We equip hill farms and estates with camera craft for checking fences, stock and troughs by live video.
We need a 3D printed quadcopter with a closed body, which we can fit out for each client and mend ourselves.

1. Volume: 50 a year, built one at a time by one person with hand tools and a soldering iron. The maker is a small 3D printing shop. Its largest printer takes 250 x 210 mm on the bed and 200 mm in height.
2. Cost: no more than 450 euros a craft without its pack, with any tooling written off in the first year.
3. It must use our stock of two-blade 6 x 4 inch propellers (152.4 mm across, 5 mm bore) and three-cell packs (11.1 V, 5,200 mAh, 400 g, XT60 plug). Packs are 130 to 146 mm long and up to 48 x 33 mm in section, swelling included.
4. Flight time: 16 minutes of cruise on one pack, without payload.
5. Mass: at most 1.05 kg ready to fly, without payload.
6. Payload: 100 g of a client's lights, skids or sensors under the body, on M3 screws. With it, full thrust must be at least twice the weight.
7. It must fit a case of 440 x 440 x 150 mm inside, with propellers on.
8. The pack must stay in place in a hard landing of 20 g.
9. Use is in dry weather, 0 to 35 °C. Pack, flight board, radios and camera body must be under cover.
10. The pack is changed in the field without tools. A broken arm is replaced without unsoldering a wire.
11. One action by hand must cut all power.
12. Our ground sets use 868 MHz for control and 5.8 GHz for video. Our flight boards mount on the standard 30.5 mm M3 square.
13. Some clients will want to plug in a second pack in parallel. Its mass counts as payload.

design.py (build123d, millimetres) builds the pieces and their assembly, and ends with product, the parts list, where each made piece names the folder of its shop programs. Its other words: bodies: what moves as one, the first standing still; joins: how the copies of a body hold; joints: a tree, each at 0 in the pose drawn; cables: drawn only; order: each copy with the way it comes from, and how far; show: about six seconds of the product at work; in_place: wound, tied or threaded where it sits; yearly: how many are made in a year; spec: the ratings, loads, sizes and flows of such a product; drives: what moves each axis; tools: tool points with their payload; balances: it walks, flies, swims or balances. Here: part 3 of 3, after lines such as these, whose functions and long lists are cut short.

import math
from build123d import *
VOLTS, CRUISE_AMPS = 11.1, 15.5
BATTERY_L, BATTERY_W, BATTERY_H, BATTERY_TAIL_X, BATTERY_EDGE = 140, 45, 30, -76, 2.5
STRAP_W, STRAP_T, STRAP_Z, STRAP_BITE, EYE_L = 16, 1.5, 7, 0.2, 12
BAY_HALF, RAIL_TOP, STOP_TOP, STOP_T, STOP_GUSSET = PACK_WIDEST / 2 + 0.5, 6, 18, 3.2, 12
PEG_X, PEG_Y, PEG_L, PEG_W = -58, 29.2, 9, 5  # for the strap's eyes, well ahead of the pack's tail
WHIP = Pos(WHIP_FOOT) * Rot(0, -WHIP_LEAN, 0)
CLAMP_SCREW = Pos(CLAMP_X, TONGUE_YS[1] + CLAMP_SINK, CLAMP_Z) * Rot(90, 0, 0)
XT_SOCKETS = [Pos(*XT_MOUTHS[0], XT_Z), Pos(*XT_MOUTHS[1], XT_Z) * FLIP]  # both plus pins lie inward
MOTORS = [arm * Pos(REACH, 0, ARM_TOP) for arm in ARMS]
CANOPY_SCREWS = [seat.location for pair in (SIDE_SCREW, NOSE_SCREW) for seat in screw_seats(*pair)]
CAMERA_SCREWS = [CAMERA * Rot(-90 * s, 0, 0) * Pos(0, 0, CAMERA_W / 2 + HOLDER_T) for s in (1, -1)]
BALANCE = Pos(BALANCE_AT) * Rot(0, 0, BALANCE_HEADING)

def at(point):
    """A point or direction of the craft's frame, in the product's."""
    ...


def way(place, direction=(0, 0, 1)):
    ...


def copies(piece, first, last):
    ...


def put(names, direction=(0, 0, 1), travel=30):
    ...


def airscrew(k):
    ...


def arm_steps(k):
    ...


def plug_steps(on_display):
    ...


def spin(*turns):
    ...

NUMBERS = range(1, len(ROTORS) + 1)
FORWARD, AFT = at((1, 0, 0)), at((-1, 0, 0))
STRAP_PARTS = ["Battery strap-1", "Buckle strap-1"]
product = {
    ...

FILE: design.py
    "order": [
        {"put": ["Frame-1"]},
        put(copies("M3 insert", 5, 6) + copies("M2 insert", 5, 6)),
        put(copies("M3 insert", 11, 16), (0, 0, -1), 10),
        *[put(f"M2 insert-{k}", way(place), 10) for k, place in enumerate(CANOPY_SCREWS, 1)],
        put("Battery pad-1", travel=40),
        *[step for k in NUMBERS for step in arm_steps(k)],
        {"group": "display", "steps": [{"put": ["Display board-1"]}, *plug_steps(on_display=True)]},
        put("Tape-8"), put("@display"),
        put("Camera holder-1"), put(copies("Camera screw", 1, 2)), put(["Camera-1", "Lens-1", "Lens lock ring-1"]),
        *[put(f"Camera screw-{k}", way(place), 10) for k, place in enumerate(CAMERA_SCREWS, 3)],
        put("Video aerial-1", travel=40),
        put("Balance socket-1", way(BALANCE, (-1, 0, 0)), 10),
        {"group": "deck", "steps": [
            {"put": ["Deck-1"]}, put(copies("M3 insert", 7, 10)), put(copies("Tape", 5, 7)),
            put(["GPS-1", "Receiver-1", "Video transmitter-1"]), *[put(socket, AFT, 20) for socket in copies("Battery socket", 1, 2)],
            put("Socket cap-1", AFT, 10)]},
        put("@deck"), put(copies("Root screw", 1, 4) + copies("Deck screw", 1, 2)),
        {"group": "power board", "steps": [{"put": ["Power board-1"]}, put(["Board socket-1", "Filter socket-1"])]},
        put("@power board"), put(copies("Standoff", 1, 4)),
        put(["Flight controller-1", *copies("Grommet", 1, 4)]), put(copies("Controller screw", 1, 4)),
        *plug_steps(on_display=False), put("Whip aerial-1", way(WHIP), 20), put("Clamp screw-1", way(CLAMP_SCREW), 12),
        {"group": "canopy", "steps": [{"put": ["Canopy rear-1"]}, put(copies("Canopy pin", 1, 2), FORWARD, 10)]},
        put("@canopy", travel=70), put("Canopy nose-1", FORWARD, 140),
        *[put(f"Canopy screw-{k}", way(place), 10) for k, place in enumerate(CANOPY_SCREWS, 1)],
        {"group": "pack", "steps": [{"put": ["Battery-1"]}, put("Pull tab-1")]},
        put("@pack", AFT, 190),
        put("Battery plug-1", AFT), put("Balance plug-1", way(BALANCE, (-1, 0, 0)), 8),  # both come on the pack's leads
        # The strap's eyes went over their pegs before the deck, and its two parts hung outward while the pack slid in. Now the long part is
        # threaded through the buckle, in the open tail, drawn tight and pressed shut; both are listed only here, where they take their shape
        put("Buckle-1", AFT), {"put": STRAP_PARTS, "in_place": "threaded"},
        put([airscrew(k)[0] for k in NUMBERS]), put([airscrew(k)[1] for k in NUMBERS]),
    ],
    "show": [
        {"move": spin(1, 1, 1, 1), "seconds": 1.5},
        {"move": spin(4, 4, 4, 4), "seconds": 1.5, "steady": True},
        {"move": spin(6, 6, 8, 8), "seconds": 1.5, "steady": True},
        {"move": spin(10, 8, 12, 10), "seconds": 1.5, "steady": True},
    ],
    "spec": {
        "grams": 950, "volts": VOLTS, "watts": round(VOLTS * CRUISE_AMPS), "run_hours": 0.27,
        "loads": [
            *[{"on": f"Arm-{k}", "newtons": 6, "way": [0, 0, 1], "at": at(place.position)} for k, place in enumerate(MOTORS, 1)],  # full thrust
            {"on": "Frame-1", "newtons": 80, "way": FORWARD, "at": at((BATTERY_TAIL_X + BATTERY_L, 0, STOP_TOP - 3))},  # the pack on its stop at 20 g; an estimate
            *[{"on": "Frame-1", "newtons": 40, "way": AFT, "at": at((PEG_X + PEG_L / 2, s * PEG_Y, STRAP_Z + STRAP_W / 2))} for s in (1, -1)],  # and in its strap
            {"on": "Battery socket-1", "newtons": 40, "way": FORWARD, "at": at(XT_SOCKETS[0].position)},  # pushing the plug in
        ],
    },
}
